**Walking exoskeleton for assisted gait training**

**Who and why**
- Our rehabilitation service takes gait training to clients' sites, and builds and repairs its own equipment.
- We need a lower-limb exoskeleton in which a paraplegic person can stand, step and rise from a chair. The wearer uses crutches. A helper walks alongside and can push a trolley.

**Wearers**
- Up to 100 kg.
- Hip to knee 380 to 440 mm, knee to ankle 370 to 430 mm.
- Hip breadth 350 to 400 mm; thigh girth to 620 mm, calf to 460 mm.
- Worn over ordinary shoes, heel to 80 mm wide.

**Movement**
- Hip: 95 degrees forward, 15 back, 15 to each side. Knee: 105 degrees.
- Foot: 15 degrees up and down against the shank.
- Walking at 0.7 m/s, in sessions of one hour.
- The legs give softly when a foot catches. The therapist can read and limit the effort at each driven joint.

**Loads, mass and size**
- Each limb support takes 500 N forward.
- Everything worn weighs no more than 28.75 kg.
- Passes an 800 mm doorway at its widest setting.

**Supply and safety**
- 24 V throughout.
- Wearer and helper can each stop it. After a stop, or the loss of a supply, the legs must not drop freely.

**Place and upkeep**
- Dry, indoor floors.
- Motor electronics can be changed on site with hand tools, without soldering.

**Volume and workshop**
- Two a year.
- We are a small precision metal shop. We have no laminating room, and the only titanium we can get is the soft, commercially pure grade.

## Design

**What the joints must push against**

Rising from a chair sets the torque. Wearer and machine weigh 129 kg at the limit, of which about 111 kg sits above the knees, or 544 N on each. With the centre of mass 180 mm behind the knees, that is 544 × 0.18 = 98 N m. I size each driven joint for a peak of 100 N m and let the crutches take the rest.

Standing on one leg loads the hip sideways. The foot's middle lies 125 mm from the centre line. If the sideways axis lies at 85 mm, the torque is 1,266 N × 0.04 m = 51 N m. The same 100 N m drive leaves room for swaying.

**Five axes a leg, three of them driven**

Hip flexion, knee flexion and sideways swing need motors. A driven ankle would put two more actuators at the feet, where mass is hardest to swing. A rigid ankle would not let the foot lie flat. I give the ankle a sprung hinge of ±20 degrees, and hip rotation another of ±10.

Both hinges use the same cartridge, with two opposed die springs of 219 N/mm. On a 29 mm lever it gives 219,000 × 0.029² = 184 N m/rad at the ankle. On 58 mm it gives 737 N m/rad in rotation.

The sideways axis cannot run through the wearer, so its joint stands 180 mm behind the hip. One link carries the leg outward and a second brings it forward. The forward link takes the sideways torque in torsion, so it is solid 7075 aluminium, 21 × 29 mm, at about 35 MPa under 100 N m.

**A drive that fits beside the hip**

A motor and gearbox on the joint axis is the obvious choice. My motor unit is 92 mm long, though, and the hip joints already measure 637 mm over their caps at the widest setting. One unit on each side makes 821 mm, which fails the doorway.

I lay the motor along the limb instead. A bought 60 mm outrunner turns the nut of a 12 × 4 ball screw, which pushes a 45 mm lever between two housing halves. At 40 A the motor gives 1.76 N m, so the screw pushes 2π × 1.76 / 0.004 × 0.9 = 2,490 N. The peak is about 3,530 N. The screw can be driven backwards.

The lever's arm changes with angle, so I clock it for each joint. Upright, the hip's arm is 28.4 mm: 70 N m at 40 A and 100 at the peak. The knee at 90 degrees has 31 mm, for 77 and 100. At full bend the peaks fall to 69 N m at the hip and 59 at the knee, so a very low seat is out of reach. The sideways joint keeps at least 41 mm and gives 100 N m throughout.

Two thin bearings of 114.3 mm outside diameter carry the moving link and leave the middle free for lever, spring and electronics. Dowels carry the torque at the link's root: 100 N m over 31 mm is 3.2 kN each. The ends of a window in the housing stop the joint.

**The soft link**

A stiff drive with a torque sensor would show the effort, but a caught foot would still meet the motor's inertia through the gearing. I put a flat double spiral of 800 N m/rad between lever and limb. At 100 N m it twists 7 degrees, and stops take over at 8. One 17-bit encoder reads the twist, in steps of about 0.04 N m; a second reads the joint angle.

I estimate 610 MPa in the spring at 100 N m, still to be tested. Pure titanium would yield at about half that torque. I mill the spring from annealed spring steel and harden it to 45 HRC. Its faces and fitted holes are ground afterwards, because hardening moves them.

**One frame for many wearers**

Thigh and shank are 31 mm aluminium tubes over 25 mm bars. A clamp alone could creep, so a cross bolt in a row of holes sets the length in 11 mm steps, and two collars close the tube's slit to take up play. At the longest setting 44 mm of bar stays inside. The pelvis has five widths.

Each limb support hangs on a bent steel tube, 12 × 1.5 mm. With the largest cuff, 500 N acts 139 mm from the tube's forward leg. That is 69.5 N m on a section modulus of 113 mm³ at a bolt hole, or 615 MPa, so the tube is hardened and tempered 42CrMo4, which yields at about 900 MPa.

The hips' reaction goes up a 40 × 30 × 2 mm box mast to the shoulders. Two hips at 100 N m give it 110 MPa at a row of bolt holes.

The footplate would suit a carbon laminate, which we cannot make. It is 4 mm aluminium with a rubber sole.

**Supply, leads and the stop**

A worn motor battery would add mass I do not have, so motor power comes by tether from the trolley, through a plug that parts when snagged. A 22.2 V, 5 Ah pack on the back feeds the controls. At 3 A it lasts about 1.7 hours.

Stop buttons on chest and backpack open two contactors in series. The drive boards then short the motors, and either supply alone keeps them shorted. Brakes would hold the legs, but I left them out because they add to six joints that are already heavy. The short only damps: I estimate that a knee under 77 N m sinks at 30 to 70 degrees a second at 90 degrees, and at 100 to 230 at full bend. The 98 N m of rising sink it faster. Crutches and a helper or harness are therefore conditions of use. They cannot be the only safeguard, so each knee motor needs a spring-applied brake that closes at any stop or lost supply, with a hand release. It lengthens the motor, which at the shortest thigh setting clears the rod of the thigh support by only about 10 mm, so that support must sit higher.

Leads run outside the links with slack at every axis. A free bow along the thigh gives the 88 mm by which it can be lengthened. Phase leads end in screwed terminals and the supply leads in plugs, so a drive board comes off without an iron.

**Making two a year**

No mould pays at this number. Housings, links and levers are milled from 7075, which asks for open pockets, and for both bearing seats of a housing half to be reached in one set-up. Round parts are turned. Plates are laser-cut, and bent where they need flanges. Caps, boxes and shields are sintered from PA12, and most straps are cut webbing.

The actuator is built first and its lever pinned on. Lever and fixed bar go between the housing halves, followed by moving link, spring and joint board. Each main bearing is pressed onto its loose side plate by its inner ring, so no pressing force crosses the balls. Its outer ring then slides into the housing, where a screwed ring holds it; a press fit there would make every change of a joint board a workshop job. Each joint board goes in with its leads already plugged. Legs join the pelvis next, then the backpack, and the leads are connected outside the joints. For service, a motor's capacitor hood and then its rear cover unscrew from outside. To reach a joint board, the encoder's cap and screw, the link's two bolts and the screwed ring come off, and side plate and bearing slide out together. The left hip's pad lies over this way in, so the hip pads are held by hook-and-loop tape and peel off. At the right sideways joint the free edge of the lumbar pad is bent aside. At the left one the spring barrel of the hip rotation lies 3 mm behind the side plate and covers the link's bolts. It can swing back on its eye only when its two trunnion pins are out, and these are pressed in.

**Against the brief**

- Wearer of 100 kg, rising and standing: to be tested. The knee has 100 N m at 90 degrees, but the machine's excess mass raises the need there from 98 to about 101, so the crutches must help.
- Leg lengths: met. Hip to knee is 365 to 453 mm. Knee to ankle hinge is 376 to 464, and the shod ankle sits about 20 mm above the hinge, so this suits 356 to 444. The offset shifts the cuff by about 4 mm in walking.
- Hip breadth: met, 346 to 442 mm between the pads.
- Girths: met. About 155 mm of lap remains at the thigh and 130 at the calf.
- Shoe heel: met, 94 mm inside the cup.
- Hip and knee movement: met. Hip 110 forward, 18 back, 17 out and 19 in; knee 120. With the largest calf set fully back, the cuff's rod touches the knee motor near 120 degrees; it is clear at 110. The window that stops the knee must therefore end at 110, which still gives the 105 asked.
- Foot movement: met, 20 degrees each way.
- Walking at 0.7 m/s: to be tested.
- One-hour session: to be tested. The pack's calculated 1.7 hours is shortened by its low-voltage warning. The trolley's battery has still to be sized, and the motors' heating over the hour worked out.
- Soft legs, readable effort: to be tested. Springs and encoders provide for it, but the limits and the feel depend on the control software.
- 500 N at each support: rod and collar are sized for it, at 615 of 900 MPa and 82 of 140 N m; the whole path is to be tested.
- Mass of 28.75 kg: missed. Pelvis and pack 10.6 kg plus two legs of 11.2 make about 33 kg. Moving the computer to the trolley takes off 1 kg; over 3 kg more, and the weight of the knee brakes, must come out of the joints and links. That is over a seventh of the legs, so their strength must be worked out again.
- Doorway: met, about 700 mm over the leads at the widest setting.
- 24 V: met, with a pack of 22.2 V nominal on the control rail.
- Stop: missed. Both people have a button, but the damped descent is to be tested, and nothing holds the legs still. The knee brakes' holding torque, their place on the motor, their hand release and their supply have to be worked out. They must then be tried under load, also halfway up from a chair, where the hips still give and the trunk can fold forward. If it does, the hip motors need brakes as well.
- Dry floors: met; the joints have no seals against water, so it must stay dry.
- Motor electronics changed on site without soldering: met for the drive boards and five of the six joint boards. A drive board comes off its screwed terminals, and a joint board lies behind a bearing that slides out by hand. At the left sideways joint the need is missed, because a spring barrel with pressed-in pins bars the way. It needs headed pins that slide in the barrel and are kept in by screwed plates. The bearing's seat is up to 0.035 mm over the ring's nominal size; the play that this gives the leg is to be tested.
- Two a year in a metal shop: met for materials and tooling, as the shop needs no laminating room, titanium or mould. Sintering and hardening must be ordered out where the shop can't do them.

The model that follows doesn't have the knee brakes, the higher thigh supports, the lower mass, the sliding barrel pins or the shorter knee window yet: all five must be in before its release.

design.py (build123d, millimetres) builds the pieces and their assembly, and ends with product, the parts list, where each made piece names the folder of its shop programs. Its other words: bodies: what moves as one, the first standing still; joins: how the copies of a body hold; joints: a tree, each at 0 in the pose drawn; stops: copies that meet at the end of a range; loops: pins that close a linkage; couples: gears, screws, belts and cables; springs: their two ends; cables: drawn only; order: each copy with the way it comes from, and how far; show: about six seconds of the product at work; yearly: how many are made in a year; spec: the ratings, loads, sizes and flows of such a product; drives: what moves each axis; tools: tool points with their payload; balances: it walks, flies, swims or balances. Part 1 of 5:

FILE: design.py
"""Walking exoskeleton: two legs of three series-elastic drives and two sprung hinges each, on a pelvis with a backpack."""

import math
from collections import defaultdict, namedtuple
from functools import cache

from build123d import *


# ---------------------------------------------------------------- skeleton
THIGH, SHANK, ANKLE_HEIGHT = 365, 409, 80  # the hinge lies 73 above the footplate; a shod ankle, 20 higher, shifts the cuff by 4 in walking
LEG_Y, ABDUCTION_Y = 225, 85  # from the middle to the leg's plane and to the abduction axis
BACK = 180  # from the hip axis back to the abduction joints and the rotation hinges
OFFSET = 41  # tubes and links pass the joint axes at this distance
SIDE_REACH = LEG_Y - ABDUCTION_Y
PELVIS_TILT = 2
POSE = {"left": (-12, 2), "right": (18, 19)}  # hip and knee flexion
ABDUCTION_RANGE, HIP_RANGE, KNEE_RANGE = (-19, 17), (-18, 110), (-1.5, 120)
ROTATION_RANGE, ANKLE_RANGE = 10, 20

# ---------------------------------------------------------------- powered joint: z is its axis, the spring lies at +z, the board at -z
RIM_R, RIM_BORE = 62.5, 111
GAP, WALL_TOP, BOSS_TOP, RIM_TOP, FACE = 10.5, 13.5, 17, 38, 40
BOSS_R, BOSS_LIP = 31, 45
MAIN_BEARING, LEVER_BEARING = (101.6, 114.3, 6.35), (38.1, 47.625, 4.76)  # thin-section KA040 and KAA15
LEVER_BEARING_TOP = 16
MAIN_SEAT, LEVER_SEAT = RIM_TOP - MAIN_BEARING[2], LEVER_BEARING_TOP - LEVER_BEARING[2]
RETAINER_BORE, RETAINER_SCREW_R, RETAINER_SCREWS = 109, 59.7, 12
LUG_TOP, LUG_END, LUG_HALF = 17.5, 106, 12
BAR_SCREWS, BAR_DOWELS = (60, 96), (70, 86)  # the dowels carry the torque
ARM_Z, ARM_SPREAD, ARM_END_R = (28.5, RIM_TOP), 18, 8.5
PIVOT_SEAT, FLAG, FLAG_SCREW = 12, 2.5, 13  # the pivot pin's seat in the arm, and the flag by which it is screwed on
TIE_R, TIE_D, TIE_PILOT_D, TIE_PILOT = 66.5, 10, 7, 3  # the post's pilots and the bar's dowels hold the halves in line
PIVOT_R, LEVER_R = 104, 45
ROOT_R, ROOT_ENDS, BOLT_ANGLES, ROOT_DOWEL = 43, (-85, -43), (-72, -56), 8  # a dowel at each end of a link's root carries the torque, 3.2 kN each, and two bolts clamp it
BOARD_SCREW_R, BOARD_Z, BOARD_R, BOARD_HUB_R, BOARD_WING = 27.5, 21, 50, 33, 76
DRUM_R, DRUM_WALL, SOCKET_R, SOCKET_ANGLES = 32.7, 1, 42, (294, 310, 326)  # the sensors' leads lie slack in a drum and leave it for side-entry sockets
PORT_R, PORT_ANGLE, PORT_D, PORT_SPAN = 42, 25, 17, 32  # a slot in the inner walls lies over all plugs of the board's underside
Housing = namedtuple("Housing", "pivot tie board sweep")  # directions, with the proximal bar along x at y = OFFSET; sweep: of the root, through the range
KNEE_HOUSING = Housing(-7, -69, 1, [180 + end + root for end, root in zip(KNEE_RANGE, ROOT_ENDS)])
HIP_HOUSING = Housing(-23, -76, 14, [90 + end - root for end, root in zip(HIP_RANGE, ROOT_ENDS[::-1])])
ABDUCTION_HOUSING = HIP_HOUSING._replace(sweep=[270 + end + root for end, root in zip(ABDUCTION_RANGE, ROOT_ENDS)])
WINDOW, ROOT_BOSS, STOP_LAG = 18, 15, 1.95  # the boss runs so many degrees past the centre of the window's end before it meets it
KNEE_CLOCK, HIP_CLOCK, ABDUCTION_CLOCK = -158, -122, -2  # from the distal link to the lever

RING_Z, RING_WEB, SPRING_Z, PAD, TWIST = 14, 2.5, (19.5, 30), 0.5, 8  # the spring's twist at its stops, 112 N m; 100 N m give 7
SPIRAL_START, SPIRAL_RISE, SPIRAL_HRC = 18.5, 23, 45
SPIRAL_ARM = (10, 4.9, 4.4, 6.3, 8.7, 10.5, 10.8, 9.4, 5.8)  # its thickness at every 45 degrees follows the bending moment
SPIRAL_HUB, SPIRAL_NECK = [(9.3, -170), (12.8, -135), (16.8, -90), (19.5, -45), (22, 0)], [(44.5, -20), (47.6, -9)]  # radius and angle of an arm's back, before it and at its tab
TAB_R, TAB_HALF, TAB_ANGLE, TAB_DOWEL, TABS = 45, 5, 16, 14, (60, 240)
HUB_SCREW_R, HUB_SCREWS, HUB_BORE, LEVER_HOLE_ANGLE = 12.5, (88, 148, 268, 328), 10, 50
HUB_SHOULDER, HUB_HEAD, HEAD_SLOT, HEAD_LAG = 15, (9, 3), 9.3, 0.7  # a head runs so many degrees past the centre of its slot's end before it meets it
HUB_R, CHEEK, FORK = 20.5, 10, 6.5
PLATE_IN, PLATE_FLANGE, POCKET_FLOOR, POCKET_R, RIB = SPRING_Z[1] + PAD, 105.6, 32, (21, 37, 48.3), 2  # pockets beside a dowel or bolt end at the middle radius
ENCODER_D, ENCODER_Z, ENCODER_FLOOR, STUB_D, STUB_END = 25, (35, 42), 33.5, 6, 39.5
CAP_TOP, CAP_SCREWS, CAP_PORT = 45.5, ((-16.5, 0), (40, 0)), (28, 0)
TONGUE, TONGUE_FRONT, TONGUE_END = 10, 55, 67  # the root of a distal link
CASE_SCREWS, CASE_FRONT, IMU_SIZE = (25.5, 56.5), 73, (22, 14, 5)

# ---------------------------------------------------------------- linear actuator: z runs back along the screw from the pivot, y is the pivot's axis
SCREW_D, SCREW_LEAD, SCREW_LENGTH = 12, 4, 140  # eye to pivot can be 59 to 150 with the groove past the nut; the ranges and the spring's twist take 59.6 to 146.5
EYE_R, EYE_WIDTH, EYE_LENGTH, EYE_THREAD = 9.5, 12, 24, 11
PIN_D, BUSH_D, BUSH_LENGTH = 8, 11, 12
NUT_D, NUT_Z, NOSE_D, NOSE_END, NOSE_THREAD, NOSE_FLOOR = 25, (-35, -11), 20, -1, 1, 3
CAN_R, CAN_BORE, FRONT, CAN_FRONT = 33, 62, 9, 11
CAN_SCREW_Z, CAN_SCREW_DEPTH, CAN_SCREW_ANGLES = 15, 5.5, [22.5 + 45 * k for k in range(8)]  # eight M2.5 clock the housing on the front plate's spigot, 440 N each at the peak
CAN_STEP, CAN_FLOOR, CAN_WALL, CAN_END, COVER_END = 71, 73, 77, 90, 101
LUG_Y, LUG_R = (16, 28), 8.5
STATOR_FLANGE, STATOR_FLAT, PRELOAD_THREAD, PRELOAD_Z, PRELOAD_SLOT = 40, 16.5, 25, (72.5, 76.5), (2.2, 1.2)  # a ring of M25 x 1 sets the rotor's bearings
ROTOR_BEARING, TAIL_BEARING = (25, 37, 7), (15, 21, 4)  # 71805, set against each other, and 6702, through which the screw's tail passes
ROTOR_BEARING_Z, TAIL_BEARING_Z = (10.5, 23.5), 64
FLANGE_Z, FLANGE_SCREW_R, ROTOR_PILOT = (18.5, 21.5), 23, 33
ROTOR_D, ROTOR_END, STATOR_D, STATOR_BORE, STATOR_HOLLOW, STATOR_Z = 60, 67, 52, 28, 21.4, (37, 68)
TUBE_D, TUBE_START, TUBE_HOLLOW_END, MAGNET_Z = 15, 12.5, 81, 82
TUBE_SEAT, TUBE_COLLAR_D, TUBE_RAMP = TUBE_D + 0.06, 16.5, (60, 62.5)  # the tail bearing stops on the collar
TAIL_BORE, TAIL_ROOM, TAIL_BOND = 16, 1, 0.02  # its outer ring slides in an H7 seat while the rotor's bearings are set, and is bonded there
STATOR_SCREW_R, SENSOR_SCREW_Y, COVER_SCREW_R, COVER_SCREW_ANGLES = 16.5, 15, 27.5, (75, 180, 285)
PHASE_X, PHASE_ROWS, WIRE_HOLE = 20, (12.5, 0, -12.5), 2.85
PHASE_PADS = [(PHASE_X, y) for y in PHASE_ROWS]
PHASE_LEAD, PHASE_PORT_D = 5.2, 6.5  # silicone leads of 4 mm2; the ports pass their terminals
TERMINAL_D, TERMINAL_Z, TERMINAL_CUP, TERMINAL_THREAD, TERMINAL_FLAT, TERMINAL_NECK = 6, 78, (3.8, 4.5), 6.2, 2.3, (83.6, 87)  # the cup takes a tinned conductor of 3.0
COMB_X, COMB_HALF, SPRING_WASHER = (16, 26.5), 17.5, 0.5
FET_ROWS, FET_HEIGHT, GAP_PAD = (10, 30), 2.3, (6, 33, 2)
LEADS, LEAD_GROMMET = {"power": (34, -21.5, 8), "control": (34, 21.5, 4.5)}, 5  # where each lead enters the hood, and its diameter
PCB, DRIVE_PLUGS, STOP_PADS = 1.6, {"power": (34, -22), "control": (36.5, 22.5)}, (45.2, -22.3)
ENCODER_PLUG, NOTCH_R, NOTCH_ANGLE, NOTCH_WIDTH = (-21, -9), 28.5, 222, 3.5  # the encoder's lead comes up through a notch to a socket on top
SUPPLY_PADS = [(DRIVE_PLUGS["power"][0] + x, DRIVE_PLUGS["power"][1]) for x in (-3, 3)]
HOOD_X, HOOD_HALF, HOOD_FRONT, HOOD_SHEET, HOOD_SIDE, HOOD_FLAP, HOOD_SCREW = 50, 28, 44, 1, 20.5, 39, (43, 97)

# ---------------------------------------------------------------- legs
TUBE_ROOT, TUBE_STOCK, TUBE_OD, TUBE_BORE, TUBE_FLOOR, TUBE_END, TUBE_BOLT, TUBE_SLIT = 44, 38, 31, 25, 82, 215, 180, (3, 26)
BAR_D, BAR_HEAD, THIGH_BAR_END, SHANK_BAR_END, SHANK_BAR_WALL = TUBE_BORE - 0.05, 30, 282, 293, 2.5
SETTING_PITCH, SETTINGS = 11, 9  # thigh 365 to 453, shank 376 to 464
CLAMP_R, CLAMP_FRONT, CLAMP_SCREW_X = 19, 21.5, -23.5
Collar = namedtuple("Collar", "length ear screw rows")
TUBE_COLLAR, CUFF_COLLAR = Collar(11, 7, 4, (0,)), Collar(24, 8, 5, (-6, 6))  # two M5 hold 140 N m about the tube, and a cuff's 500 N ask 82 at the most
CLAMPS_AT = [TUBE_END - TUBE_COLLAR.length / 2 - step for step in (13, 0)]  # two rings close each tube's slit
ROD_D, ROD_WALL, ROD_IN, ROD_LUG, ROD_BEND, ROD_TIPS = 12, 1.5, 24, 9, 30, (11, 13)  # each leg runs so far past its last setting
ROD_STEPS, CUFF_STEP = (0, 8, 16), 10  # rows of holes set a larger cuff back and inward: one step inward for 63 more round
Cuff = namedtuple("Cuff", "at inward bore height settings")
THIGH_CUFF, SHANK_CUFF = Cuff(140, 133, 80, 85, 4), Cuff(100, 113, 60, 70, 3)  # as drawn they close on 500 and 375 round; with 75 of lap left on 700 and 515, still 5 clear of rod and lug
CUFF_FOAM, CUFF_SHELL, SHELL_HEIGHT, SHELL_WRAP, WEBBING, TAPE = 8, 4, 50, 50, 2, 2
CUFF_STRAP_ENDS, CUFF_FLAP_ENDS, CUFF_RIVETS = (-120, 230), (-148, 50), (139, -139)
BLOCK, BLOCK_SCREWS, BLOCK_BOLT = (22, 28, 36), [(0, -12), (0, 12)], -8
DUCT, DUCT_WIDTH, THIGH_DUCT, SHANK_DUCT = 3, 26, (84, 300), (122, SHANK - 18)
SHIELD, SHIELD_HALF, PIPING, STUD_AT = 2, 36, 3, (-10, 21)
HIP_SHIELD, HIP_SHIELD_END, HIP_SHIELD_WRAP = 2.5, 88, 72
FLAP_HALF, FLAP_ANGLE, FLAP_TAPER = 27, 252, 16  # the hip shield's free end narrows to pass between the arms of the housing
FLAP_SLOT, FLAP_SLOT_ANGLE = 28, 242  # and is forked round the ball screw, for sitting
PAD_R, PAD_LAYER = 56, 6

# ---------------------------------------------------------------- sprung hinges: z is the axis, x the lever, y the cartridge
Hinge = namedtuple("Hinge", "lever drop swing")
ANKLE, ROTATION = Hinge(29, 14, ANKLE_RANGE), Hinge(58, 0, ROTATION_RANGE)  # levers
HINGE_PIN, HINGE_BUSH, TANG, JAW, JAW_OUT = 12, 16, 14.5, 15.5, 22.5
STOP_R, STOP_D, TRUNNION, TRUNNION_PIN, TRUNNION_BUSH = 20, 6, 44, 6, 9
BARREL_D, BARREL_BORE, BARREL_MOUTH, BARREL_FLOOR, BARREL_THREAD, PLUG_THREAD = 30, 25.5, -6, 5, 27, 6
DIE_SPRING, DIE_PRELOAD, PISTON, PISTON_ROD = (25, 12.5, 38), 0.5, 4, 10  # ISO 10243 heavy, 219 N/mm: 184 N m/rad at the ankle and 737 in hip rotation
DIE_FITTED = DIE_SPRING[2] - DIE_PRELOAD
BARREL_ROOF = BARREL_FLOOR + 2 * DIE_FITTED + PISTON
SOCKET_Y, SOCKET_SCREW_Y, SOCKET_TOP = (18, 42), 30, 64
HINGE_CAP_SCREWS = ((-6, 32), (6, 32))

# ---------------------------------------------------------------- feet: x runs back from the ankle, y inward
SOLE, FOOTPLATE, FOOT_IN, TOE, HEEL, TOE_R, HEEL_R = 3, 4, 100, -202, 78, 42, 49
PLATE_TOP = SOLE + FOOTPLATE - ANKLE_HEIGHT
BASE, BASE_X, BASE_HALF = 6, (-32, 44), 26
BASE_SCREWS = [(x, y) for x in (-24, 36) for y in (-20.5, 20.5)]
CUP_R, CUP_WALL, CUP_FLARE, CUP_FRONT, CUP_HEIGHT, CUP_RIVET, CUP_BOSS = 47, 2, 4, -35, 45, (15, 18), 53  # takes a heel 94 wide; the wall leans outward by the flare
TOE_STRAP_X, INSTEP_STRAP_X, FOOT_STRAP_WIDTH, FOOT_RIVET_Y, ANKLE_STRAP_WIDTH, ANKLE_STRAP_LEAN = -125, -72, 38, 30, 25, 30

# ---------------------------------------------------------------- pelvis and backpack: x back from the hip axis, z up
POST_HALF, POST_WIDTH, POST_Z = 40, 20, (116, 190)
RAIL, RAIL_Z, RAIL_HALF, RAIL_ROWS, RAIL_PITCH, RAIL_STEPS = 6, (120, 190), 104, (130, 180), 12, 5
POST_Y = ABDUCTION_Y - OFFSET
RAIL_SCREWS = [(y, z) for y in (-22, 22) for z in RAIL_ROWS]
SPINE, SPINE_Z, YOKE_TOP, SHEET, SHEET_BEND = 8, (-44, 242), 620, 2, 2
SPINE_X, RAIL_X = BACK - POST_HALF - SPINE, BACK + POST_HALF  # the fronts of the spine and of the rail
MAST, MAST_CORNER, MAST_BOTTOM, MAST_ROWS, MAST_SCREW_Y, MAST_CLAMP = (40, 30, 2), 3, 118, (*RAIL_ROWS, 606), 13, (20, 8)  # box tube
MAST_HOLES, MAST_HOLE_D = range(220, 581, 24), 16  # they lighten its sides, where the hips' torque asks least
RACK_STANDOFF = 40
RACK_X, COMPUTER_X = RAIL_X + RAIL + RACK_STANDOFF, SPINE_X + SPINE + MAST[1]
FRAME_FACE = SPINE_X - SHEET
FRAME_HALF, FRAME_BOTTOM, FRAME_TOP, FRAME_FLANGE, SIDE_FLANGE_Z, TOP_FLANGE_HALF = 122, 222, 625, 26, (250, 560), 92
ANTENNA_AT, FRAME_RIVETS = (17, 78), [(-28, 232), (28, 232)]
COMPUTER, COMPUTER_Z, VESA = (18, 226, 320), 400, 100
BATTERY, BATTERY_Z, BATTERY_STRAP_Y, BATTERY_PAD = (60, 130, 135), 480, 82, 5
RACK, RACK_HALF, RACK_TOP = 4, 107, 364
DIN_Z, DIN_HALF, DIN_SCREW, CARRIER = 310, 35, 25, (72, 12, 25)  # two rails stand back to back, so that the modules face to the sides
CARRIER_SCREWS = [(0, DIN_Z - 7), (0, DIN_Z + 7)]
COUPLER_AT, TERMINALS_AT = -12, {-1: (16, 28), 1: (16,)}  # along each rail; its last terminal feeds that side's leg
SAFETY_RELAY, RELAY_AT, RELAY_CLAMPS = (12.5, 112, 114.5), 28.5, (50, 70, 90)  # on the right rail; its wire clamps lie in its top and bottom
BOX, BOX_Z, BOX_WALL = (42, 210, 164), 280, 2
BOX_SCREWS = [(y, BOX_Z + z) for y in (-99, 99) for z in (-76, 76)]
CONTACTOR, CONTACTORS, CONTACTOR_SCREW, COIL_PLUG = (37, 68, 28), [(-82, 308), (-42, 308)], 40, 24  # 81 long with its studs
STUD_Y, STUD_LENGTH, STUD_HEIGHT, FOOT = 10, 13, 16, 2
FUSE_BLOCK, FUSE_AT, FUSE_SCREW, FUSE_POST = (85, 120, 36), (50, 296), (35, 53), (12, 53)  # the feeds' posts stand below its cover, those of the thin cores above
FUSE_LEDGE, FUSE_WAYS = (20, 84, 14), (-28, 0, 28)  # each side's ledge has both clamps of that leg's three drives
RESISTOR, RESISTOR_AT, RESISTOR_SCREW = (14, 36, 12), (-13, 318), 24
STOP_BUTTON, GLAND_AT, ETHERNET_AT = (-14, 220), (22, -44), (22, 44)  # gland and socket in the box's floor: from the plate, and from the middle
BACK_PAD, CUSHION, LUMBAR_BOTTOM = 10, 10, -54
BELT, BELT_Z, BELT_HEIGHT, BELT_HALF, BELT_FRONT, BELT_CORNERS = 10, 140, 104, 160, -125, (60, 110)
BELT_WEB, BELT_STRAP_WRAP, BELT_PLATE_WRAP, BELT_OPENING, BELT_LAP = 50, 52, 18, 15, 88  # degrees round the front corners: the left one for the first three, the right one for the last
KEEPER, KEEPER_Y, KEEPER_RIVET = (12, 46, 2), 27, 12  # two strips clamp the webbing to the spine over its width
BELT_ANCHORS = [(y, z) for y in (-KEEPER_Y, KEEPER_Y) for z in (-KEEPER_RIVET, KEEPER_RIVET)]
HARNESS_AT, HARNESS_SPLAY, HARNESS_PAD, HARNESS_FRONT, STERNUM_Z = (62, 610), 11, 5, -70, 416
CHEST, CHEST_AT, CHEST_PLATE, CHEST_RIVETS = (40, 140, 26), -152, 3, [(0, -6), (0, -28)]  # the wearer's box, down the right shoulder strap
CHEST_STOP, CHEST_KEYS, CHEST_SCREWS = (0, 46), [(0, 12), (0, -46)], [(0, -64), (0, 64)]


# ================================================================ helpers
def polar(r, angle):
    return (r * math.cos(math.radians(angle)), r * math.sin(math.radians(angle)))


def ring_of(r, count, start=0):
    return [polar(r, start + 360 * k / count) for k in range(count)]


ALONG_X, ALONG_Y = Plane.YZ, Plane.ZX  # sketched in (y, z) and in (z, x)
CUT, KEEP = Mode.SUBTRACT, Mode.INTERSECT


def layer(sketch, z0, z1, mode=Mode.ADD, plane=Plane.XY):
    extrude(plane.offset(z0) * sketch, z1 - z0, dir=plane.z_dir, mode=mode)


def discs(spots, d):
    with BuildSketch() as sketch:
        with Locations(*spots):
            Circle(d / 2)
    return sketch.sketch


def holes(spots, d, z0, z1, plane=Plane.XY):
    layer(discs(spots, d), z0, z1, CUT, plane)


def rectangle(x0, x1, y0, y1, r=0):
    return polygon([(x0, y0), (x1, y0), (x1, y1), (x0, y1)], r)


def polygon(points, r=0):
    with BuildSketch() as sketch:
        with BuildLine():
            Polyline(*points, close=True)
        make_face()
        if r:
            fillet(sketch.vertices(), r)
    return sketch.sketch


def hull(*circles):
    """The outline stretched anticlockwise round circles (x, y, r); r = 0 is a corner, r < 0 a hollow."""
    tangents = []
    for (x0, y0, r0), (x1, y1, r1) in zip(circles, circles[1:] + circles[:1]):
        way = math.degrees(math.atan2(y1 - y0, x1 - x0) - math.acos((r0 - r1) / math.hypot(x1 - x0, y1 - y0)))
        tangents.append((Vector(x0, y0) + polar(r0, way), Vector(x1, y1) + polar(r1, way)))
    with BuildSketch() as sketch:
        with BuildLine():
            for (start, end), (onward, _) in zip(tangents, tangents[1:] + tangents[:1]):
                Line(start, end)
                if (end - onward).length > 1e-6:
                    TangentArc(end, onward, tangent=end - start)
        make_face()
    return sketch.sketch


def arc_slot(r, start, end, width):
    with BuildSketch() as sketch:
        with BuildLine():
            corners = [polar(r + width / 2, start), polar(r + width / 2, end), polar(r - width / 2, end), polar(r - width / 2, start)]
            ThreePointArc(corners[0], polar(r + width / 2, (start + end) / 2), corners[1])
            ThreePointArc(corners[1], Vector(polar(r, end)) + polar(width / 2, end + 90), corners[2])
            ThreePointArc(corners[2], polar(r - width / 2, (start + end) / 2), corners[3])
            ThreePointArc(corners[3], Vector(polar(r, start)) + polar(width / 2, start - 90), corners[0])
        make_face()
    return sketch.sketch


def sector(r0, r1, start, end, rib=0, r=0):
    """A ring's sector whose straight sides stand half a rib inside their radii."""
    lean = [math.degrees(math.asin(rib / 2 / radius)) for radius in (r0, r1)]
    with BuildSketch() as sketch:
        with BuildLine():
            inner, outer = [ThreePointArc(polar(radius, start + a), polar(radius, (start + end) / 2), polar(radius, end - a)) for radius, a in zip((r0, r1), lean)]
            Line(inner @ 0, outer @ 0)
            Line(inner @ 1, outer @ 1)
        make_face()
        if r:
            fillet(sketch.vertices(), r)
    return sketch.sketch


def blended(sketches, r):
    """The sketches as one, with each sharp corner rounded."""
    with BuildSketch() as sketch:
        for one in sketches:
            add(one)
        sharp = []
        for corner in sketch.vertices():
            ways = [edge % t for edge in sketch.edges() for t in (0, 1) if (edge @ t - Vector(corner)).length < 1e-5]
            if ways[0].cross(ways[1]).length > 0.02:
                sharp.append(corner)
        fillet(sharp, r)
    return sketch.sketch


def turned(profile, mode=Mode.ADD, at=Location()):
    """Revolves (diameter, z) points about z; a third number chamfers that corner."""
    points = []
    for before, point, after in zip(profile[-1:] + profile[:-1], profile, profile[1:] + profile[:1]):
        here = Vector(point[0] / 2, point[1])
        points += [here + (Vector(other[0] / 2, other[1]) - here).normalized() * point[2] for other in (before, after)] if point[2:] else [here]
    revolve(at * (Plane.XZ * polygon(points)), Axis.Z.located(at), mode=mode)


def countersinks(spots, d, z, way=1, plane=Plane.XY):
    """Seats for ISO 10642 heads in a face at z that looks along way."""
    for spot in spots:
        turned([(0, z), (2.24 * d, z), (d, z - way * 0.62 * d), (0, z - way * 0.62 * d)], CUT, Location(plane) * Pos(*spot))


def lead_in(d, z, way=1, size=0.4, spots=((0, 0),), plane=Plane.XY):
    """Chamfers the mouths of bores in a face at z that looks along way."""
    for spot in spots:
        turned([(0, z), (d + 2 * size, z), (d, z - way * size), (0, z - way * size)], CUT, Location(plane) * Pos(*spot))


def pin_holes(spots, d, z0, z1, plane=Plane.XY):
    """Reamed through, with a lead-in at each end."""
    holes(spots, d, z0, z1, plane)
    for z, way in ((z0, -1), (z1, 1)):
        lead_in(d, z, way, spots=spots, plane=plane)


Band = namedtuple("Band", "start heading path thick width")  # path: straight lengths and bends (inner radius, angle); the thickness lies to the left


def band_through(points, thick, width):
    """The band whose right-hand face runs through the corners (x, y, radius of that face)."""
    ways = [math.degrees(math.atan2(b[1] - a[1], b[0] - a[0])) for a, b in zip(points, points[1:])]
    path, used = [], 0
    for k, corner in enumerate(points[1:]):
        turn = (ways[k + 1] - ways[k] + 180) % 360 - 180 if corner[2:] else 0
        setback = corner[2] * math.tan(math.radians(abs(turn) / 2)) if turn else 0
        path.append(math.dist(points[k][:2], corner[:2]) - used - setback)
        if turn:
            path.append((corner[2] - thick * (turn > 0), turn))
        used = setback
    return Band(points[0], ways[0], path, thick, width)


def band_round(bore, start, wrap, thick, width, centre=(0, 0)):
    return Band(tuple(Vector(centre) + polar(bore + thick, start))[:2], start + 90, [(bore, wrap)], thick, width)


def band_section(band):
    here, way = Vector(band.start), band.heading
    with BuildSketch() as sketch:
        with BuildLine():
            Line(here, here + polar(band.thick, way + 90))
            for step in band.path:
                if isinstance(step, tuple):
                    r, turn = step
                    right = r + band.thick if turn > 0 else -r
                    centre = here + polar(right, way + 90)
                    for radius in (right, right - band.thick):
                        ThreePointArc(*[centre + polar(radius, way - 90 + turn * t) for t in (0, 0.5, 1)])
                    here, way = centre + polar(right, way - 90 + turn), way + turn
                else:
                    for side in (0, band.thick):
                        Line(here + polar(side, way + 90), here + polar(side, way + 90) + polar(step, way))
                    here += polar(step, way)
            Line(here, here + polar(band.thick, way + 90))
        make_face()
    return sketch.sketch


def bent(band, z=0, plane=Plane.XY):
    layer(band_section(band), z - band.width / 2, z + band.width / 2, plane=plane)


def radial(angle, centre=(0, 0, 0)):
    """A plane that looks outward along angle; its x is tangential, its y is z."""
    return Plane(centre, x_dir=(*polar(1, angle + 90), 0), z_dir=(*polar(1, angle), 0))


AXIS = [(0, 0)]
RETAINER_HOLES = ring_of(RETAINER_SCREW_R, RETAINER_SCREWS)
BOLTS, ROOT_DOWELS = ([polar(ROOT_R, angle) for angle in angles] for angles in (BOLT_ANGLES, ROOT_ENDS))
TAB_SCREWS = [polar(TAB_R, tab) for tab in TABS]
TAB_DOWELS = [polar(TAB_R, tab + side * TAB_DOWEL) for tab in TABS for side in (-1, 1)]
COVER_SCREWS = [polar(COVER_SCREW_R, angle) for angle in COVER_SCREW_ANGLES]
STATOR_SCREWS = ring_of(STATOR_SCREW_R, 3, 60)
SENSOR_SCREWS = [(0, -SENSOR_SCREW_Y), (0, SENSOR_SCREW_Y)]
PRESS, SLIP = -0.03, 0.03  # reamed holes against the pin's size
SEAT, JOURNAL = -0.01, 0.01  # bearing seats (N7 and k5) against the ring's size
MAIN_SLIDE = 0.02  # the main bearings' outer rings slide in H7 seats, so that a joint board can be changed on site
BUSH_TIGHT, BUSH_PLAY = 0.05, 0.08  # pressing in takes half of a bush's play


# ================================================================ powered joint
def housing_half(kind):
    tie, pivot = polar(TIE_R, kind.tie), polar(PIVOT_R, kind.pivot)
    rim, main, small = discs(AXIS, 2 * RIM_R), MAIN_BEARING[1] + MAIN_SLIDE, LEVER_BEARING[1] + SEAT
    with BuildPart() as half:
        layer(rim, GAP, RIM_TOP)
        lug = hull((0, RIM_R - 1, 0), (0, OFFSET - LUG_HALF, 0), (LUG_END - 8, OFFSET - LUG_HALF + 8, 8), (LUG_END - 8, OFFSET + LUG_HALF - 8, 8))
        layer(blended([rim, lug, hull((*tie, 6), (*polar(40, kind.tie), 12))], 4.5), GAP, LUG_TOP)
        arm = hull((*polar(RIM_R - 2, kind.pivot + ARM_SPREAD), 0), (*polar(RIM_R - 2, kind.pivot - ARM_SPREAD), 0), (*pivot, ARM_END_R))
        layer(blended([rim, arm], 4.5), *ARM_Z)
        layer(hull((*polar(68, kind.pivot + 6), 4.5), (*polar(68, kind.pivot - 6), 4.5), (*polar(80, kind.pivot), 4.5)), *ARM_Z, CUT)
        turned([(2 * BOSS_R, WALL_TOP), (RIM_BORE, WALL_TOP), (RIM_BORE, MAIN_SEAT), (main, MAIN_SEAT), (main, RIM_TOP), (0, RIM_TOP), (0, GAP),
                (BOSS_LIP, GAP), (BOSS_LIP, LEVER_SEAT), (small, LEVER_SEAT), (small, BOSS_TOP), (2 * BOSS_R, BOSS_TOP)], CUT)
        lead_in(main, RIM_TOP)
        lead_in(small, BOSS_TOP)
        layer(arc_slot(ROOT_R, kind.sweep[0] + STOP_LAG, kind.sweep[1] - STOP_LAG, WINDOW), GAP, WALL_TOP, CUT)  # its ends are the hard stops
        layer(arc_slot(PORT_R, kind.board - PORT_SPAN, kind.board + PORT_SPAN, PORT_D), GAP, WALL_TOP, CUT)
        holes(ring_of(BOARD_SCREW_R, 3, kind.board), 3, GAP, BOSS_TOP)
        holes(RETAINER_HOLES, 2, RIM_TOP - 6, RIM_TOP)
        holes([(x, OFFSET) for x in BAR_SCREWS], 6.6, GAP, LUG_TOP)
        pin_holes([(x, OFFSET) for x in BAR_DOWELS], 6 + SLIP, GAP, LUG_TOP)
        holes([tie], 4.5, GAP, LUG_TOP)
        holes([tie], TIE_PILOT_D + SLIP, GAP, GAP + TIE_PILOT + 0.7)
        lead_in(TIE_PILOT_D + SLIP, GAP, -1, spots=[tie])
        holes([pivot], PIVOT_SEAT + PRESS, *ARM_Z)
        lead_in(PIVOT_SEAT + PRESS, ARM_Z[1], spots=[pivot])
        holes([polar(PIVOT_R - FLAG_SCREW, kind.pivot)], 4, *ARM_Z)
    return half.part


def mirrored(part):
    with BuildPart() as other:
        add(part)
        mirror(about=Plane.XY, mode=Mode.REPLACE)
    return other.part


@cache
def make_knee_housing_a():
    return housing_half(KNEE_HOUSING)


def make_knee_housing_b():
    return mirrored(make_knee_housing_a())


@cache
def make_hip_housing_a():
    return housing_half(HIP_HOUSING)


def make_hip_housing_b():
    return mirrored(make_hip_housing_a())


@cache
def make_abduction_housing_a():
    return housing_half(ABDUCTION_HOUSING)


def make_abduction_housing_b():
    return mirrored(make_abduction_housing_a())


def make_tie_post():
    end = GAP + TIE_PILOT
    with BuildPart() as post:
        turned([(4, -end), (TIE_PILOT_D, -end, 0.4), (TIE_PILOT_D, -GAP), (TIE_D, -GAP, 0.3), (TIE_D, GAP, 0.3), (TIE_PILOT_D, GAP), (TIE_PILOT_D, end, 0.4), (4, end)])
    return post.part


PIN_TIP, PIN_SHOULDER = LUG_Y[0] + 1, LUG_Y[1] + 0.1


def make_pivot_pin():
    """Its shoulder runs on the lug's bush, and its flag stops on the arm."""
    face, top = ARM_Z[1], ARM_Z[1] + FLAG
    with BuildPart() as pin:
        turned([(0, PIN_TIP), (PIN_D, PIN_TIP, 0.6), (PIN_D, PIN_SHOULDER), (PIVOT_SEAT, PIN_SHOULDER, 0.4), (PIVOT_SEAT, face), (0, face)])
        layer(hull((0, 0, 8), (-FLAG_SCREW, 0, 4.5)), face, top)
        holes([(-FLAG_SCREW, 0)], 4.5, face, top)
        holes(AXIS, 4, top - 7, top)  # to pull it
    return pin.part


def make_retainer():
    with BuildPart() as retainer:
        layer(discs(AXIS, 2 * RIM_R), 0, FACE - RIM_TOP)
        holes(AXIS, RETAINER_BORE, 0, FACE - RIM_TOP)
        holes(RETAINER_HOLES, 2.4, 0, FACE - RIM_TOP)
        countersinks(RETAINER_HOLES, 2, FACE - RIM_TOP)
    return retainer.part


def tab_pads():
    with BuildSketch() as pads:
        for tab in TABS:
            add(arc_slot(TAB_R, tab - TAB_DOWEL, tab + TAB_DOWEL, 9))
    return pads.sketch


def lead_window(inset=0):
    return sector(POCKET_R[0] + inset, 34 - inset, -24, 24, RIB + 2 * inset, 3.2 - inset)


def lead_channel():
    layer(rectangle(10, 26, -3.2, 3.2), ENCODER_Z[0] + 1, FACE, CUT)  # for the encoder's lead


def side_plate(short_pockets):
    """The ribbed disc that turns with the distal link; x runs along that link."""
    seat = MAIN_BEARING[0] + JOURNAL
    with BuildPart() as plate:
        turned([(12, PLATE_IN), (seat, PLATE_IN, 0.5), (seat, RIM_TOP), (PLATE_FLANGE, RIM_TOP), (PLATE_FLANGE, FACE),
                (ENCODER_D + 0.1, FACE, 0.4), (ENCODER_D + 0.1, ENCODER_Z[0]), (12, ENCODER_Z[0])])
        for start in range(30, 330, 30):
            layer(sector(POCKET_R[0], POCKET_R[1 if start in short_pockets else 2], start, start + 30, RIB, 3.2), POCKET_FLOOR, FACE, CUT)
        layer(lead_window(), PLATE_IN, FACE, CUT)
        lead_channel()
        holes(CAP_SCREWS, 2.5, FACE - 5.8, FACE)
    return plate.part


def hub_angles(way):
    """Of the hub's screws, from the distal link; way: 1 at a knee, and -1 where the spring is turned over."""
    return sorted(TABS[0] + way * (angle - TAB_ANGLE) for angle in HUB_SCREWS)


def spring_plate(way):
    angles, play = hub_angles(way), TWIST - HEAD_LAG
    with BuildPart() as plate:
        add(side_plate([tab - step for tab in TABS for step in (0, 30)]))
        layer(tab_pads(), SPRING_Z[1], PLATE_IN)
        for first, last in (angles[:2], angles[2:]):  # the heads of the hub's screws meet these slots' ends, which stop the spring's twist
            layer(arc_slot(HUB_SCREW_R, first - play, last + play, HEAD_SLOT), PLATE_IN, ENCODER_FLOOR, CUT)
        holes(TAB_DOWELS, 6 + SLIP, SPRING_Z[1], SPRING_Z[1] + 6)
        holes(TAB_SCREWS, 4.5, SPRING_Z[1], FACE)
        holes(TAB_SCREWS, 8, FACE - 6, FACE)
    return plate.part


def make_spring_plate():
    return spring_plate(-1)


def make_knee_spring_plate():
    return spring_plate(1)


def make_board_plate():
    bolts = [(x, -y) for x, y in BOLTS]
    with BuildPart() as plate:
        add(side_plate((30, 60)))
        holes(AXIS, 37, PLATE_IN, ENCODER_FLOOR)
        holes(bolts, 6.1, PLATE_IN, FACE)
        holes(bolts, 11, FACE - 6, FACE)
    return plate.part


def root_boss():
    return arc_slot(ROOT_R, *ROOT_ENDS, ROOT_BOSS)


def make_tab_ring():
    """Thick on the half that joins the root to both tabs."""
    outside, inside, top = ROOT_R + ROOT_BOSS / 2, BOSS_R + 0.5, SPRING_Z[0] - PAD
    with BuildPart() as ring:
        layer(discs(AXIS, 2 * outside), RING_Z, top)
        holes(AXIS, 2 * inside, RING_Z, top)
        layer(sector(inside - 5, outside + 5, TABS[0] + 24, TABS[1] - 24), RING_Z + RING_WEB, top, CUT)
        layer(tab_pads(), top, SPRING_Z[0])
        layer(root_boss(), TONGUE, RING_Z)
        holes(TAB_DOWELS, 6 + PRESS, RING_Z, SPRING_Z[0])
        lead_in(6 + PRESS, SPRING_Z[0], size=0.3, spots=TAB_DOWELS)
        holes(TAB_SCREWS, 4, RING_Z, SPRING_Z[0])
        holes(BOLTS, 6, TONGUE, top)
        pin_holes(ROOT_DOWELS, ROOT_DOWEL + PRESS, TONGUE, top)
    return ring.part


def make_root_spacer():
    """It is ground to the length measured in its joint, so that the bolts put no load on the two main bearings."""
    with BuildPart() as spacer:
        layer(root_boss(), -PLATE_IN, -TONGUE)
        holes(BOLTS, 6.1, -PLATE_IN, -TONGUE)
        holes(ROOT_DOWELS, ROOT_DOWEL + SLIP, -PLATE_IN, -TONGUE)
        lead_in(ROOT_DOWEL + SLIP, -TONGUE, spots=ROOT_DOWELS)
    return spacer.part


def make_spiral_spring():
    """Two arms of one turn, 800 N m/rad. It is hardened and tempered, and its faces and fitted holes are ground afterwards."""
    def edge(side, arm):
        return [polar(SPIRAL_START + SPIRAL_RISE * k / 8 + side * thick / 2, arm + 45 * k) for k, thick in enumerate(SPIRAL_ARM)]

    tab_end = TAB_ANGLE + TAB_DOWEL
    with BuildPart() as spring:
        with BuildSketch(Plane.XY.offset(SPRING_Z[0])):
            with BuildLine():
                for arm in (0, 180):
                    hub, neck = ([polar(r, arm + angle) for r, angle in spots] for spots in (SPIRAL_HUB, SPIRAL_NECK))
                    tip = [polar(TAB_R + side * TAB_HALF, tab_end + arm) for side in (-1, 1)]
                    inner = Spline(*edge(-1, arm), tip[0])
                    ThreePointArc(tip[0], Vector(polar(TAB_R, tab_end + arm)) + polar(TAB_HALF, tab_end + arm + 90), tip[1])
                    back = ThreePointArc(tip[1], polar(TAB_R + TAB_HALF, TAB_ANGLE + arm), polar(TAB_R + TAB_HALF, TAB_ANGLE - TAB_DOWEL + arm))
                    TangentArc(back @ 1, neck[-1], tangent=back % 1)
                    Spline(*hub, *edge(1, arm)[1:-1], *neck)
                    TangentArc(inner @ 0, -Vector(hub[0]), tangent=-(inner % 0))
            make_face()
        extrude(amount=SPRING_Z[1] - SPRING_Z[0])
        holes(AXIS, HUB_BORE + SLIP, *SPRING_Z)
        holes([polar(HUB_SCREW_R, angle) for angle in HUB_SCREWS], 5 + SLIP, *SPRING_Z)
        holes([polar(TAB_R, TAB_ANGLE + arm + side * TAB_DOWEL) for arm in (0, 180) for side in (-1, 1)], 6 + SLIP, *SPRING_Z)
        holes(ring_of(TAB_R, 2, TAB_ANGLE), 4.5, *SPRING_Z)
    return spring.part


def make_lever():
    """A crank, open in the middle for the screw. Its six holes clock it for knee, hip or abduction."""
    bore, spots = LEVER_BEARING[0] + JOURNAL, ring_of(HUB_SCREW_R, 6, LEVER_HOLE_ANGLE)
    with BuildPart() as lever:
        layer(hull((0, 0, HUB_R), (LEVER_R, 0, 9)), -CHEEK, CHEEK)
        turned([(0, -LEVER_BEARING_TOP), (bore, -LEVER_BEARING_TOP, 0.4), (bore, -LEVER_SEAT), (2 * HUB_R, -LEVER_SEAT), (2 * HUB_R, LEVER_SEAT), (bore, LEVER_SEAT),
                (bore, LEVER_BEARING_TOP, 0.4), (34, LEVER_BEARING_TOP), (34, SPRING_Z[0]), (HUB_BORE, SPRING_Z[0]), (HUB_BORE, SPRING_Z[1], 0.4),
                (STUB_D, SPRING_Z[1]), (STUB_D, STUB_END, 0.3), (0, STUB_END)])
        holes(AXIS, 30, -LEVER_BEARING_TOP, -CHEEK)
        layer(hull((0, FORK, FORK), (0, 70, FORK)), -HUB_R, HUB_R, CUT, ALONG_Y)
        layer(rectangle(-HUB_R, 20, -HUB_R, -6), -FORK, FORK, CUT)
        pin_holes([(LEVER_R, 0)], PIN_D + PRESS, -CHEEK, CHEEK)
        holes(spots, 5 + SLIP, SPRING_Z[1] - HUB_SHOULDER - 0.7, SPRING_Z[0])
        holes(spots, 4, 4, SPRING_Z[0])
        holes(AXIS, 3, STUB_END - 8, STUB_END)
    return lever.part


def make_encoder_post():
    spots = ring_of(BOARD_SCREW_R, 3)
    with BuildPart() as post:
        turned([(0, BOSS_TOP), (43, BOSS_TOP), (43, LEVER_BEARING_TOP), (LEVER_BEARING[1] - 0.1, LEVER_BEARING_TOP), (LEVER_BEARING[1] - 0.1, BOSS_TOP), (2 * BOSS_R + 1, BOSS_TOP),
                (2 * BOSS_R + 1, BOSS_TOP + 2), (10, BOSS_TOP + 2), (10, ENCODER_Z[0] - 1), (STUB_D, ENCODER_Z[0] - 1), (STUB_D, STUB_END, 0.3), (0, STUB_END)])
        layer(discs(spots, 6.5), BOSS_TOP + 2, BOARD_Z)
        holes(spots, 3.4, BOSS_TOP, BOARD_Z)
        holes(ring_of(13.5, 3, 60), 11, BOSS_TOP, BOARD_Z)
        holes(AXIS, 3, STUB_END - 8, STUB_END)
    return post.part


def joint_board_outline():
    return blended([discs(AXIS, 2 * BOARD_HUB_R), sector(20, BOARD_R, -BOARD_WING, BOARD_WING)], 3)


JOINT_BOARD_HOLES = [((0, 0), 12), *[(spot, 3.2) for spot in ring_of(BOARD_SCREW_R, 3)], *[(polar(22, angle), 7) for angle in (152, 180, 208)]]


def make_joint_board():
    with BuildPart() as board:
        layer(joint_board_outline(), 0, PCB)
        for spot, d in JOINT_BOARD_HOLES:
            holes([spot], d, 0, PCB)
    return board.part


def make_lead_drum():
    """Lies on the joint board. It keeps the leads' slack loop off the electronics, and its notches grip them."""
    top = PLATE_IN - BOARD_Z - PCB - 0.6
    with BuildPart() as drum:
        turned([(10.6, 0), (2 * DRUM_R, 0), (2 * DRUM_R, top), (2 * (DRUM_R - DRUM_WALL), top), (2 * (DRUM_R - DRUM_WALL), DRUM_WALL), (10.6, DRUM_WALL)])
        holes(ring_of(BOARD_SCREW_R, 3), 3.4, 0, DRUM_WALL)
        for angle in SOCKET_ANGLES:
            layer(rectangle(-0.8, 0.8, DRUM_WALL, top), DRUM_R - 2 * DRUM_WALL, DRUM_R + 1, CUT, radial(angle))
    return drum.part


def keyhole(grow=0):
    return blended([discs(AXIS, 41 + 2 * grow), sector(8, 45 + grow, -33, 33, -2 * grow)], 3)

def make_encoder_cap():
    with BuildPart() as cap:
        layer(keyhole(), FACE, FACE + 1.6)
        turned([(0, FACE), (40, FACE), (40, FACE + 2), (29, CAP_TOP), (0, CAP_TOP)])
        layer(lead_window(0.3), PLATE_IN + PAD, FACE)  # a bush for the leads, through the side plate
        layer(lead_window(1.5), PLATE_IN, FACE, CUT)
        lead_channel()
        holes(AXIS, ENCODER_D + 0.6, FACE, ENCODER_Z[1])
        holes(AXIS, 18, FACE, CAP_TOP - 1.5)
        holes(CAP_SCREWS, 2.9, FACE, CAP_TOP)
        holes(CAP_SCREWS[:1], 5.4, FACE + 1.6, CAP_TOP)
        layer(hull((CAP_PORT[0], -2.5, 2.75), (CAP_PORT[0], 2.5, 2.75)), FACE, CAP_TOP, CUT)  # the leads' plugs pass
    return cap.part


def make_sensor_case():
    middle = sum(CASE_SCREWS) / 2
    with BuildPart() as case:
        layer(rectangle(-TONGUE, TONGUE, CASE_SCREWS[0] - 5.5, CASE_SCREWS[1] + 5.5, 3), -CASE_FRONT, -TONGUE_FRONT, plane=ALONG_Y)
        layer(rectangle(-7.5, 7.5, middle - 11.5, middle + 11.5), 2 - CASE_FRONT, -TONGUE_FRONT, CUT, ALONG_Y)
        holes([(0, x) for x in CASE_SCREWS], 4.5, -CASE_FRONT, -TONGUE_FRONT, ALONG_Y)
        layer(hull((middle, 6 - CASE_FRONT, 2.5), (middle, -TONGUE_FRONT, 2.5)), -TONGUE, TONGUE, CUT)  # it goes on over the leads
    return case.part


# ================================================================ linear actuator
def make_front_plate():
    seat, bore, spigot = ROTOR_BEARING_Z[0] + ROTOR_BEARING[2], 2 * LUG_Y[0], CAN_BORE - SLIP
    with BuildPart() as plate:
        turned([(bore, FRONT), (2 * CAN_R, FRONT), (2 * CAN_R, CAN_FRONT), (spigot, CAN_FRONT), (spigot, seat, 0.5), (ROTOR_BEARING[1] + SEAT, seat, 0.4),
                (ROTOR_BEARING[1] + SEAT, ROTOR_BEARING_Z[0]), (bore, ROTOR_BEARING_Z[0])])
        for angle in CAN_SCREW_ANGLES:
            holes([(0, CAN_SCREW_Z)], 2.5, CAN_BORE / 2 - CAN_SCREW_DEPTH, CAN_R, radial(angle))
        for y0, y1 in (LUG_Y, (-LUG_Y[1], -LUG_Y[0])):
            layer(hull((0, 0, LUG_R), (FRONT, -LUG_R, 0), (FRONT, LUG_R, 0)), y0, y1, plane=ALONG_Y)
        pin_holes(AXIS, BUSH_D, -LUG_Y[1], LUG_Y[1], ALONG_Y)
    return plate.part


Bush = namedtuple("Bush", "pin seat start end")
PIVOT_BUSH = Bush(PIN_D, BUSH_D, -BUSH_LENGTH / 2, BUSH_LENGTH / 2)


def plain_bush(size):
    bore, outside = size.pin + BUSH_PLAY, size.seat + BUSH_TIGHT
    with BuildPart() as bush:
        turned([(bore, size.start, 0.3), (outside, size.start, 0.3), (outside, size.end, 0.3), (bore, size.end, 0.3)])
    return bush.part


def make_pivot_bush():
    return plain_bush(PIVOT_BUSH)


def make_motor_housing():
    """The front plate's spigot centres it, and the countersunk screws clock it and draw it against the shoulder. A recess in its floor centres the stator."""
    with BuildPart() as housing:
        turned([(CAN_BORE, CAN_FRONT, 0.3), (2 * CAN_R, CAN_FRONT), (2 * CAN_R, CAN_END), (PRELOAD_THREAD, CAN_END), (PRELOAD_THREAD, CAN_FLOOR), (STATOR_FLANGE, CAN_FLOOR),
                (STATOR_FLANGE, CAN_STEP, 0.3), (CAN_BORE, CAN_STEP)])
        for angle in CAN_SCREW_ANGLES:
            holes([(0, CAN_SCREW_Z)], 2.6, CAN_BORE / 2 - 1, CAN_R, radial(angle))
            countersinks([(0, CAN_SCREW_Z)], 2.5, CAN_R, plane=radial(angle))
        with BuildSketch() as room:
            Circle(CAN_R - 2)
            add(rectangle(0, CAN_R + 12, -19, 19))
            for angle in COVER_SCREW_ANGLES:
                add(hull((*polar(COVER_SCREW_R, angle), 3.5), (*polar(CAN_R + 7, angle), 9.5)), mode=CUT)
        layer(blended([room.sketch], 3.2), CAN_WALL, CAN_END, CUT)
        holes(STATOR_SCREWS, 3.4, CAN_FLOOR, CAN_WALL)
        holes(SENSOR_SCREWS, 2.5, CAN_FLOOR, CAN_WALL)
        holes(PHASE_PADS, PHASE_PORT_D, CAN_STEP, CAN_WALL)
        holes(COVER_SCREWS, 3, CAN_END - 9, CAN_END)
    return housing.part


def make_stator_tube():
    seat, journal, bore, pilot = ROTOR_BEARING_Z[1], ROTOR_BEARING[0] + JOURNAL, TAIL_BEARING[1] + TAIL_BOND, STATOR_FLANGE - SLIP
    mouth, floor = TAIL_BEARING_Z - TAIL_ROOM, TAIL_BEARING_Z + TAIL_BEARING[2] + TAIL_ROOM
    with BuildPart() as tube:
        turned([(STATOR_HOLLOW, seat, 0.3), (journal, seat, 0.4), (journal, seat + 7), (STATOR_BORE, seat + 7, 0.4), (STATOR_BORE, STATOR_Z[1]), (pilot, STATOR_Z[1]), (pilot, PRELOAD_Z[0], 0.3),
                (19.96, PRELOAD_Z[0]), (19.96, MAGNET_Z, 0.4), (TAIL_BORE, MAGNET_Z, 0.3), (TAIL_BORE, floor), (bore, floor), (bore, mouth), (STATOR_HOLLOW, mouth - 0.7)])
        layer(rectangle(STATOR_FLAT, CAN_R, -CAN_R, CAN_R), STATOR_Z[1], PRELOAD_Z[0], CUT)  # the middle phase lead passes
        holes(STATOR_SCREWS, 3, STATOR_Z[1], PRELOAD_Z[0])
    return tube.part


def make_preload_ring():
    """With the housing closed it is turned from behind until the rotor has no end play, and 5 degrees more, for a preload of 0.015. The stator's three screws then lock it."""
    (start, end), (width, depth) = PRELOAD_Z, PRELOAD_SLOT
    with BuildPart() as ring:
        turned([(20.4, start), (PRELOAD_THREAD, start, 0.6), (PRELOAD_THREAD, end, 0.6), (20.4, end)])
        layer(rectangle(-PRELOAD_THREAD, PRELOAD_THREAD, -width / 2, width / 2), end - depth, end, CUT)  # for a tubular key
    return ring.part


def make_phase_terminal():
    """Soldered on its lead before the stator goes in. The drive board is screwed onto it, and comes off again without an iron."""
    cup, depth = TERMINAL_CUP
    with BuildPart() as terminal:
        turned([(cup, TERMINAL_Z), (TERMINAL_D, TERMINAL_Z, 0.3), (TERMINAL_D, CAN_END, 0.2), (3, CAN_END), (3, CAN_END - TERMINAL_THREAD), (0, CAN_END - TERMINAL_THREAD),
                (0, TERMINAL_Z + depth), (cup, TERMINAL_Z + depth)])
        layer(rectangle(-TERMINAL_D, TERMINAL_D, TERMINAL_FLAT, TERMINAL_D), *TERMINAL_NECK, CUT)
    return terminal.part


def make_terminal_comb():
    """Keeps the terminals off the housing, and holds them by their flats while the screws are tightened."""
    r, top = TERMINAL_D / 2 + 0.2, TERMINAL_NECK[1]
    with BuildPart() as comb:
        layer(rectangle(*COMB_X, -COMB_HALF, COMB_HALF, 1), CAN_WALL, top)
        for x, y in PHASE_PADS:
            layer(hull((x, y, r), (x - 10, y, r)), CAN_WALL, top, CUT)
            layer(rectangle(COMB_X[0], x + r, y + TERMINAL_FLAT + 0.2, y + r), TERMINAL_NECK[0] + 0.4, top)
    return comb.part


def make_nut_carrier():
    seat, journal, nose = ROTOR_BEARING_Z[0] + ROTOR_BEARING[2], ROTOR_BEARING[0] + JOURNAL, NUT_D - 0.4
    with BuildPart() as carrier:
        turned([(NOSE_D, NUT_Z[1]), (nose, NUT_Z[1], 0.4), (nose, FRONT), (journal, FRONT + 1), (journal, seat), (28.5, seat), (28.5, FLANGE_Z[0]),
                (55, FLANGE_Z[0]), (55, FLANGE_Z[1]), (ROTOR_PILOT - 0.04, FLANGE_Z[1]),
                (ROTOR_PILOT - 0.04, FLANGE_Z[1] + 1.2, 0.3), (TUBE_D, FLANGE_Z[1] + 1.2, 0.3), (TUBE_D, TUBE_START), (13, TUBE_START), (13, NOSE_FLOOR), (19, NOSE_FLOOR),
                (19, NOSE_THREAD), (NOSE_D, NOSE_THREAD)])  # M20 x 1 for the nut's nose
        holes(ring_of(FLANGE_SCREW_R, 4, 45), 3.4, *FLANGE_Z)
        countersinks(ring_of(FLANGE_SCREW_R, 4, 45), 3, FLANGE_Z[0], -1)
        holes([(0, NOSE_FLOOR + 3)], 4, -NUT_D, NUT_D, ALONG_X)  # for a hook spanner
    return carrier.part


def make_rotor_tube():
    """Hollow for the screw's tail right up to the magnet's cup. It is pressed into the nut carrier by its collar."""
    journal, journal_end, tail = TAIL_BEARING[0] + JOURNAL / 2, TAIL_BEARING_Z + TAIL_BEARING[2], TAIL_BEARING[0] - 0.2
    with BuildPart() as tube:
        turned([(12.6, TUBE_START), (TUBE_SEAT, TUBE_START, 0.4), (TUBE_SEAT, TUBE_RAMP[0]), (TUBE_COLLAR_D, TUBE_RAMP[1]), (TUBE_COLLAR_D, TAIL_BEARING_Z), (journal, TAIL_BEARING_Z),
                (journal, journal_end), (tail, journal_end + 0.4), (tail, MAGNET_Z, 0.4), (8, MAGNET_Z), (8, MAGNET_Z + 2.5, 0.3), (6.1, MAGNET_Z + 2.5), (6.1, MAGNET_Z), (0, MAGNET_Z),
                (0, TUBE_HOLLOW_END), (12.6, TUBE_HOLLOW_END)])
    return tube.part


def make_screw_eye():
    half = EYE_WIDTH / 2
    with BuildPart() as eye:
        with BuildSketch() as side:
            Circle(EYE_R)
            add(rectangle(0, EYE_LENGTH, -half, half))
            fillet(side.vertices().filter_by(lambda v: 0 < v.X < EYE_R and abs(v.Y) > 1), 4.5)
        layer(side.sketch, -half, half, plane=ALONG_Y)
        pin_holes(AXIS, BUSH_D, -half, half, ALONG_Y)
        holes(AXIS, 8, EYE_LENGTH - EYE_THREAD - 3.5, EYE_LENGTH)  # M8 x 1
    return eye.part


def board_outline(r, grow):
    """A disc with a square ear on +x, for the capacitors."""
    return blended([discs(AXIS, 2 * r), rectangle(0, HOOD_X - grow, grow - HOOD_HALF, HOOD_HALF - grow)], 3.2)


def make_drive_board():
    with BuildPart() as board:
        layer(board_outline(CAN_R - 2, 2), 0, PCB)
        layer(hull(*[(*polar(r, NOTCH_ANGLE), NOTCH_WIDTH / 2) for r in (NOTCH_R, CAN_R)]), 0, PCB, CUT)
        holes(COVER_SCREWS + PHASE_PADS, 3.2, 0, PCB)
        holes(SUPPLY_PADS, WIRE_HOLE, 0, PCB)
    return board.part


def make_rear_cover():
    roof, top = COVER_END - 1.5, CAN_END + PCB
    with BuildPart() as cover:
        layer(board_outline(CAN_R, 0), CAN_END, COVER_END)
        layer(board_outline(CAN_R - 1.5, 1.5), CAN_END, top, CUT)
        with BuildSketch() as room:
            add(board_outline(CAN_R - 1.5, 1.5))
            for angle in COVER_SCREW_ANGLES:
                add(hull((*polar(COVER_SCREW_R, angle), 3.5), (*polar(CAN_R + 7, angle), 9.5)), mode=CUT)
        layer(blended([room.sketch], 3.2), top, top + 3, CUT)
        with BuildSketch() as deeper:
            add(room.sketch)
            add(rectangle(HOOD_SCREW[0] - 4, HOOD_X, -HOOD_HALF, HOOD_HALF), mode=CUT)
        layer(blended([deeper.sketch], 3.2), top + 3, roof, CUT)
        for x in FET_ROWS:  # ribs take the heat of the transistors
            layer(rectangle(x - GAP_PAD[0] / 2, x + GAP_PAD[0] / 2, -GAP_PAD[1] / 2, GAP_PAD[1] / 2, 1), top + FET_HEIGHT + GAP_PAD[2], roof)
        holes(COVER_SCREWS, 3.4, top, COVER_END)
        countersinks(COVER_SCREWS, 3, COVER_END)
        for y0, y1 in ((-HOOD_HALF, 7.5 - HOOD_HALF), (HOOD_HALF - 7.5, HOOD_HALF)):
            holes([HOOD_SCREW[::-1]], 2.5, y0, y1, ALONG_Y)
    return cover.part


HOOD_OUT = HOOD_X + HOOD_SHEET
HOOD_START = HOOD_FRONT + 2 * HOOD_SHEET + 1  # where the sides begin, behind the flap's bend
HOOD_SIDES = band_through([(HOOD_SIDE, -HOOD_HALF - HOOD_SHEET), (HOOD_OUT, -HOOD_HALF - HOOD_SHEET, 2 * HOOD_SHEET), (HOOD_OUT, HOOD_HALF + HOOD_SHEET, 2 * HOOD_SHEET),
                           (HOOD_SIDE, HOOD_HALF + HOOD_SHEET)], HOOD_SHEET, COVER_END - HOOD_START)
HOOD_END = band_through([(HOOD_START, HOOD_OUT), (HOOD_FRONT, HOOD_OUT, 2 * HOOD_SHEET), (HOOD_FRONT, HOOD_FLAP)], HOOD_SHEET, 2 * HOOD_HALF - 4)


def make_capacitor_hood():
    with BuildPart() as hood:
        bent(HOOD_SIDES, (HOOD_START + COVER_END) / 2)
        bent(HOOD_END, plane=ALONG_Y)
        holes([HOOD_SCREW[::-1]], 2.9, -CAN_R, CAN_R, ALONG_Y)
    return hood.part


def make_lead_grommet():
    """Closes the hood's front and grips both leads, which are laid in through its slits."""
    with BuildPart() as grommet:
        layer(rectangle(HOOD_SIDE + 2, HOOD_X, -HOOD_HALF, HOOD_HALF, HOOD_SHEET), 0, LEAD_GROMMET)
        holes(AXIS, 2 * CAN_R + 0.1, 0, LEAD_GROMMET)
        for x, y, d in LEADS.values():
            holes([(x, y)], d - 0.4, 0, LEAD_GROMMET)
            layer(rectangle(x - 0.6, x + 0.6, *sorted((y, 2 * y))), 0, LEAD_GROMMET, CUT)
    return grommet.part


# ================================================================ tubes, bars and clamps
ON_TUBE = Location(Plane((0, -OFFSET, 0), x_dir=(0, -1, 0), z_dir=(1, 0, 0)))  # in a distal link: z along its tube, x to the front


def root_outline(end):
    """The tip of a distal link, round its dowels and bolts."""
    with BuildSketch() as root:
        add(hull((16, 8 - TONGUE_FRONT, 8), (end, -TONGUE_FRONT, 0), (end, -23, 0), *[(*spot, ROOT_BOSS / 2) for spot in ROOT_DOWELS[::-1]]))
        add(rectangle(end, end + 5, -OFFSET - JAW_OUT, -OFFSET + JAW_OUT))
        fillet(root.vertices().filter_by(lambda v: abs(v.X - end) < 0.01 and abs(v.Y + OFFSET) < JAW_OUT - 1), 4.2)
    return root.sketch
